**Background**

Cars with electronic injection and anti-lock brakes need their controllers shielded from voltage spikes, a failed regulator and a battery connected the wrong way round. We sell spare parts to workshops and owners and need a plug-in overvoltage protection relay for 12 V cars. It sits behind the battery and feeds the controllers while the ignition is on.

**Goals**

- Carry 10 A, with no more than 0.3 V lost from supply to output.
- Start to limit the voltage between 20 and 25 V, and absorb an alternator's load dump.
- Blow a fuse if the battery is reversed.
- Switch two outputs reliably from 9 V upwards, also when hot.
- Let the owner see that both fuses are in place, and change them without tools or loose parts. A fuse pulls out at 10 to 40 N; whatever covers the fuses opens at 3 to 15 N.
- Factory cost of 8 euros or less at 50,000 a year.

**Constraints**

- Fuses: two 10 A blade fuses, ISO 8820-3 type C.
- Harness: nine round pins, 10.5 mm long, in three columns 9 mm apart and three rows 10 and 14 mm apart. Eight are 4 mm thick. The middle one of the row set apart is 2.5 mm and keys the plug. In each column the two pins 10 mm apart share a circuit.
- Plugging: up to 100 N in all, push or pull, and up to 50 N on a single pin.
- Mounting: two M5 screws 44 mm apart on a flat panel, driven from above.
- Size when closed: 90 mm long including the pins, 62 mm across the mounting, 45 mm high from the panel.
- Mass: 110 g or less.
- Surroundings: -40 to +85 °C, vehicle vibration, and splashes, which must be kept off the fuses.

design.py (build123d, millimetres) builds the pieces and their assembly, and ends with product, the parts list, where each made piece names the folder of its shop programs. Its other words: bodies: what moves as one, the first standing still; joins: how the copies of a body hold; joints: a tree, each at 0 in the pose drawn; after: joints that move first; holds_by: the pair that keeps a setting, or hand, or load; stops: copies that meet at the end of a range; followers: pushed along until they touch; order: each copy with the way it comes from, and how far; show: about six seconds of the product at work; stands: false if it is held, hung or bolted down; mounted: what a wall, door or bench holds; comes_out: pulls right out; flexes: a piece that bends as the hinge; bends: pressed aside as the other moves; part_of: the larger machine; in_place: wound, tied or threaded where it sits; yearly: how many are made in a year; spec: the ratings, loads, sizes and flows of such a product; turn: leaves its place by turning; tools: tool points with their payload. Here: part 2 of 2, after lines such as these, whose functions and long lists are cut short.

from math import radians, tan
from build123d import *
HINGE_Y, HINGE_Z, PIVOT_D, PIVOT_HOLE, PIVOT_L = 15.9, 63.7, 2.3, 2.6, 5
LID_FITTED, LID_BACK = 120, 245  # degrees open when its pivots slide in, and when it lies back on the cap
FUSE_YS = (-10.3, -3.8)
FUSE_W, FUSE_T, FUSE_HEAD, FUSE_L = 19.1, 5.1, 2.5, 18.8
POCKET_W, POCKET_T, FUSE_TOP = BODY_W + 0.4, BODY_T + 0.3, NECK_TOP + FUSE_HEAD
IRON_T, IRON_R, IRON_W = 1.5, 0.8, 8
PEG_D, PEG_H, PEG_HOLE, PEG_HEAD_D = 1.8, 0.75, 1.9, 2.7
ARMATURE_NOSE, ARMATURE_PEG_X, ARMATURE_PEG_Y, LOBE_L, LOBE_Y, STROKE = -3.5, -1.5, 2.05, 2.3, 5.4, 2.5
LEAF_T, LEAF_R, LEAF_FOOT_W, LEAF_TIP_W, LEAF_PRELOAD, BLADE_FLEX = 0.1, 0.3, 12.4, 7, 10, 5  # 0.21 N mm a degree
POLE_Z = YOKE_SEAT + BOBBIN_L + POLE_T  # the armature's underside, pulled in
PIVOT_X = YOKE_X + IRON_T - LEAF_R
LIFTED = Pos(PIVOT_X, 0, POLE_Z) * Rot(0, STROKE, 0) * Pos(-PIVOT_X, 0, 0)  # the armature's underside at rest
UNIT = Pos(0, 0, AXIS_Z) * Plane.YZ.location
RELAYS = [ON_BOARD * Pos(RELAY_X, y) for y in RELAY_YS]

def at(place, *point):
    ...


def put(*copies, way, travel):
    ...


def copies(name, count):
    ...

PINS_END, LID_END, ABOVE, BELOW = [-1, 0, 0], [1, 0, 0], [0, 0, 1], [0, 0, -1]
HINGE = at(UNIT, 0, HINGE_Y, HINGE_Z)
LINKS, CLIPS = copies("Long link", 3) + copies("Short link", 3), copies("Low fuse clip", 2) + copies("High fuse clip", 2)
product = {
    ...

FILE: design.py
    "joints": [
        # the O-ring holds the lid only when shut; open, it lies on its stop
        {"name": "lid", "type": "hinge", "on": "frame", "moves": "lid", "at": HINGE, "axis": [0, -1, 0], "range": [0, LID_BACK], "holds_by": ["O-ring-1", "Lid-1"]},
        *[{"name": f"fuse {k}", "type": "slide", "on": "frame", "moves": f"fuse {k}", "at": at(UNIT, 0, y, FUSE_TOP), "axis": LID_END, "range": [0, FUSE_L + 1],
           "after": {"lid": LID_BACK}, "comes_out": True, "holds_by": [clip, f"Fuse-{k}"]} for k, y, clip in zip((1, 2), FUSE_YS, CLIPS[::2])],
        # the coil pulls each armature in; it rocks on the yoke's edge, with no pin, and the leaf spring lifts it again
        *[{"name": f"armature {k}", "type": "hinge", "on": "frame", "moves": f"armature {k}", "at": at(r, PIVOT_X, 0, POLE_Z), "axis": [0, -1, 0],
           "range": [0, STROKE], "flexes": f"Leaf spring-{k}"} for k, r in zip((1, 2), RELAYS)],
        # in overtravel the leaf's blade bends along its length, not about one line
        *[{"name": f"blade {k}", "type": "hinge", "on": f"armature {k}", "moves": f"contact {k}", "at": at(r * LIFTED, ARMATURE_PEG_X - PEG_HEAD_D / 2, 0, IRON_T), "axis": [0, 1, 0],
           "range": [0, BLADE_FLEX], "flexes": f"Leaf spring-{k}"} for k, r in zip((1, 2), RELAYS)],
    ],
    "bends": [["O-ring-1", "Lid-1"]],
    "followers": [{"joint": f"blade {k}", "between": [f"Moving contact-{k}", f"Fixed contact-{k}"], "toward": -1} for k in (1, 2)],
    "stops": [
        *[{"joint": "lid", "at": angle, "between": ["Lid-1", "Cap-1"]} for angle in (0, LID_BACK)],
        *[{"joint": f"fuse {k}", "at": 0, "between": [f"Fuse-{k}", "Cap-1"]} for k in (1, 2)],
        *[{"joint": f"armature {k}", "at": 0, "between": [f"Moving contact-{k}", f"Backstop-{k}"]} for k in (1, 2)],
        *[{"joint": f"armature {k}", "at": STROKE, "between": [f"Armature-{k}", f"Core-{k}"]} for k in (1, 2)],
    ],
    "order": [
        put("Base-1", way=ABOVE, travel=40),
        put(*copies("Pin", 8), "Thin pin-1", way=PINS_END, travel=10),
        put(*LINKS[3:], way=LID_END, travel=10),
        put(*LINKS[:3], way=LID_END, travel=15),
        {"group": "works", "steps": [
            {"put": ["Board-1"]},
            *[step for k in (1, 2) for step in (
                {"group": f"relay {k}", "steps": [
                    {"put": [f"Bobbin-{k}"]},
                    put(f"Coil pin-{2 * k - 1}", f"Coil pin-{2 * k}", way=BELOW, travel=12),
                    {"put": [f"Coil-{k}"], "in_place": "wound"},
                    put(f"Yoke-{k}", way=BELOW, travel=35),
                    put(f"Core-{k}", way=ABOVE, travel=25),
                    {"group": f"tongue {k}", "steps": [{"put": [f"Contact tongue-{k}"]}, put(f"Fixed contact-{k}", way=ABOVE, travel=5)]},
                    put(f"@tongue {k}", way=ABOVE, travel=35),
                    {"group": f"clapper {k}", "steps": [{"put": [f"Leaf spring-{k}"]}, put(f"Moving contact-{k}", way=BELOW, travel=25), put(f"Armature-{k}", way=BELOW, travel=25)]},
                    put(f"@clapper {k}", way=ABOVE, travel=25),
                    put(f"Backstop-{k}", way=ABOVE, travel=35)]},
                put(f"@relay {k}", way=ABOVE, travel=35))],
            put(*CLIPS[:2], way=ABOVE, travel=35),
            put(*CLIPS[2:], way=ABOVE, travel=35)]},
        {"put": ["@works"], "path": [[0, 0, -3], [60, 0, 0]]},
        {"group": "housing", "steps": [
            {"put": ["Can-1"]},
            put("Bracket-1", way=BELOW, travel=10),
            put("Cap-1", way=LID_END, travel=15),
            put("O-ring-1", way=LID_END, travel=10)]},
        put("@housing", way=LID_END, travel=65),
        put("Fuse-1", "Fuse-2", way=LID_END, travel=25),
        {"put": ["Lid-1"], "turn": {"at": HINGE, "axis": [0, -1, 0], "angle": LID_FITTED}, "path": [[0, -PIVOT_L, 0], [20, 0, 0]]},
    ],
    "show": [
        {"move": {"lid": LID_BACK}, "seconds": 1.5},
        {"move": {"fuse 2": FUSE_L}, "seconds": 1},
        {"move": {"fuse 2": 0}, "seconds": 1},
        {"move": {"lid": 0}, "seconds": 1.3},
        {"move": {"armature 1": STROKE, "armature 2": STROKE}, "seconds": 0.7},
        {"move": {"armature 1": 0, "armature 2": 0}, "seconds": 0.7},
    ],
}
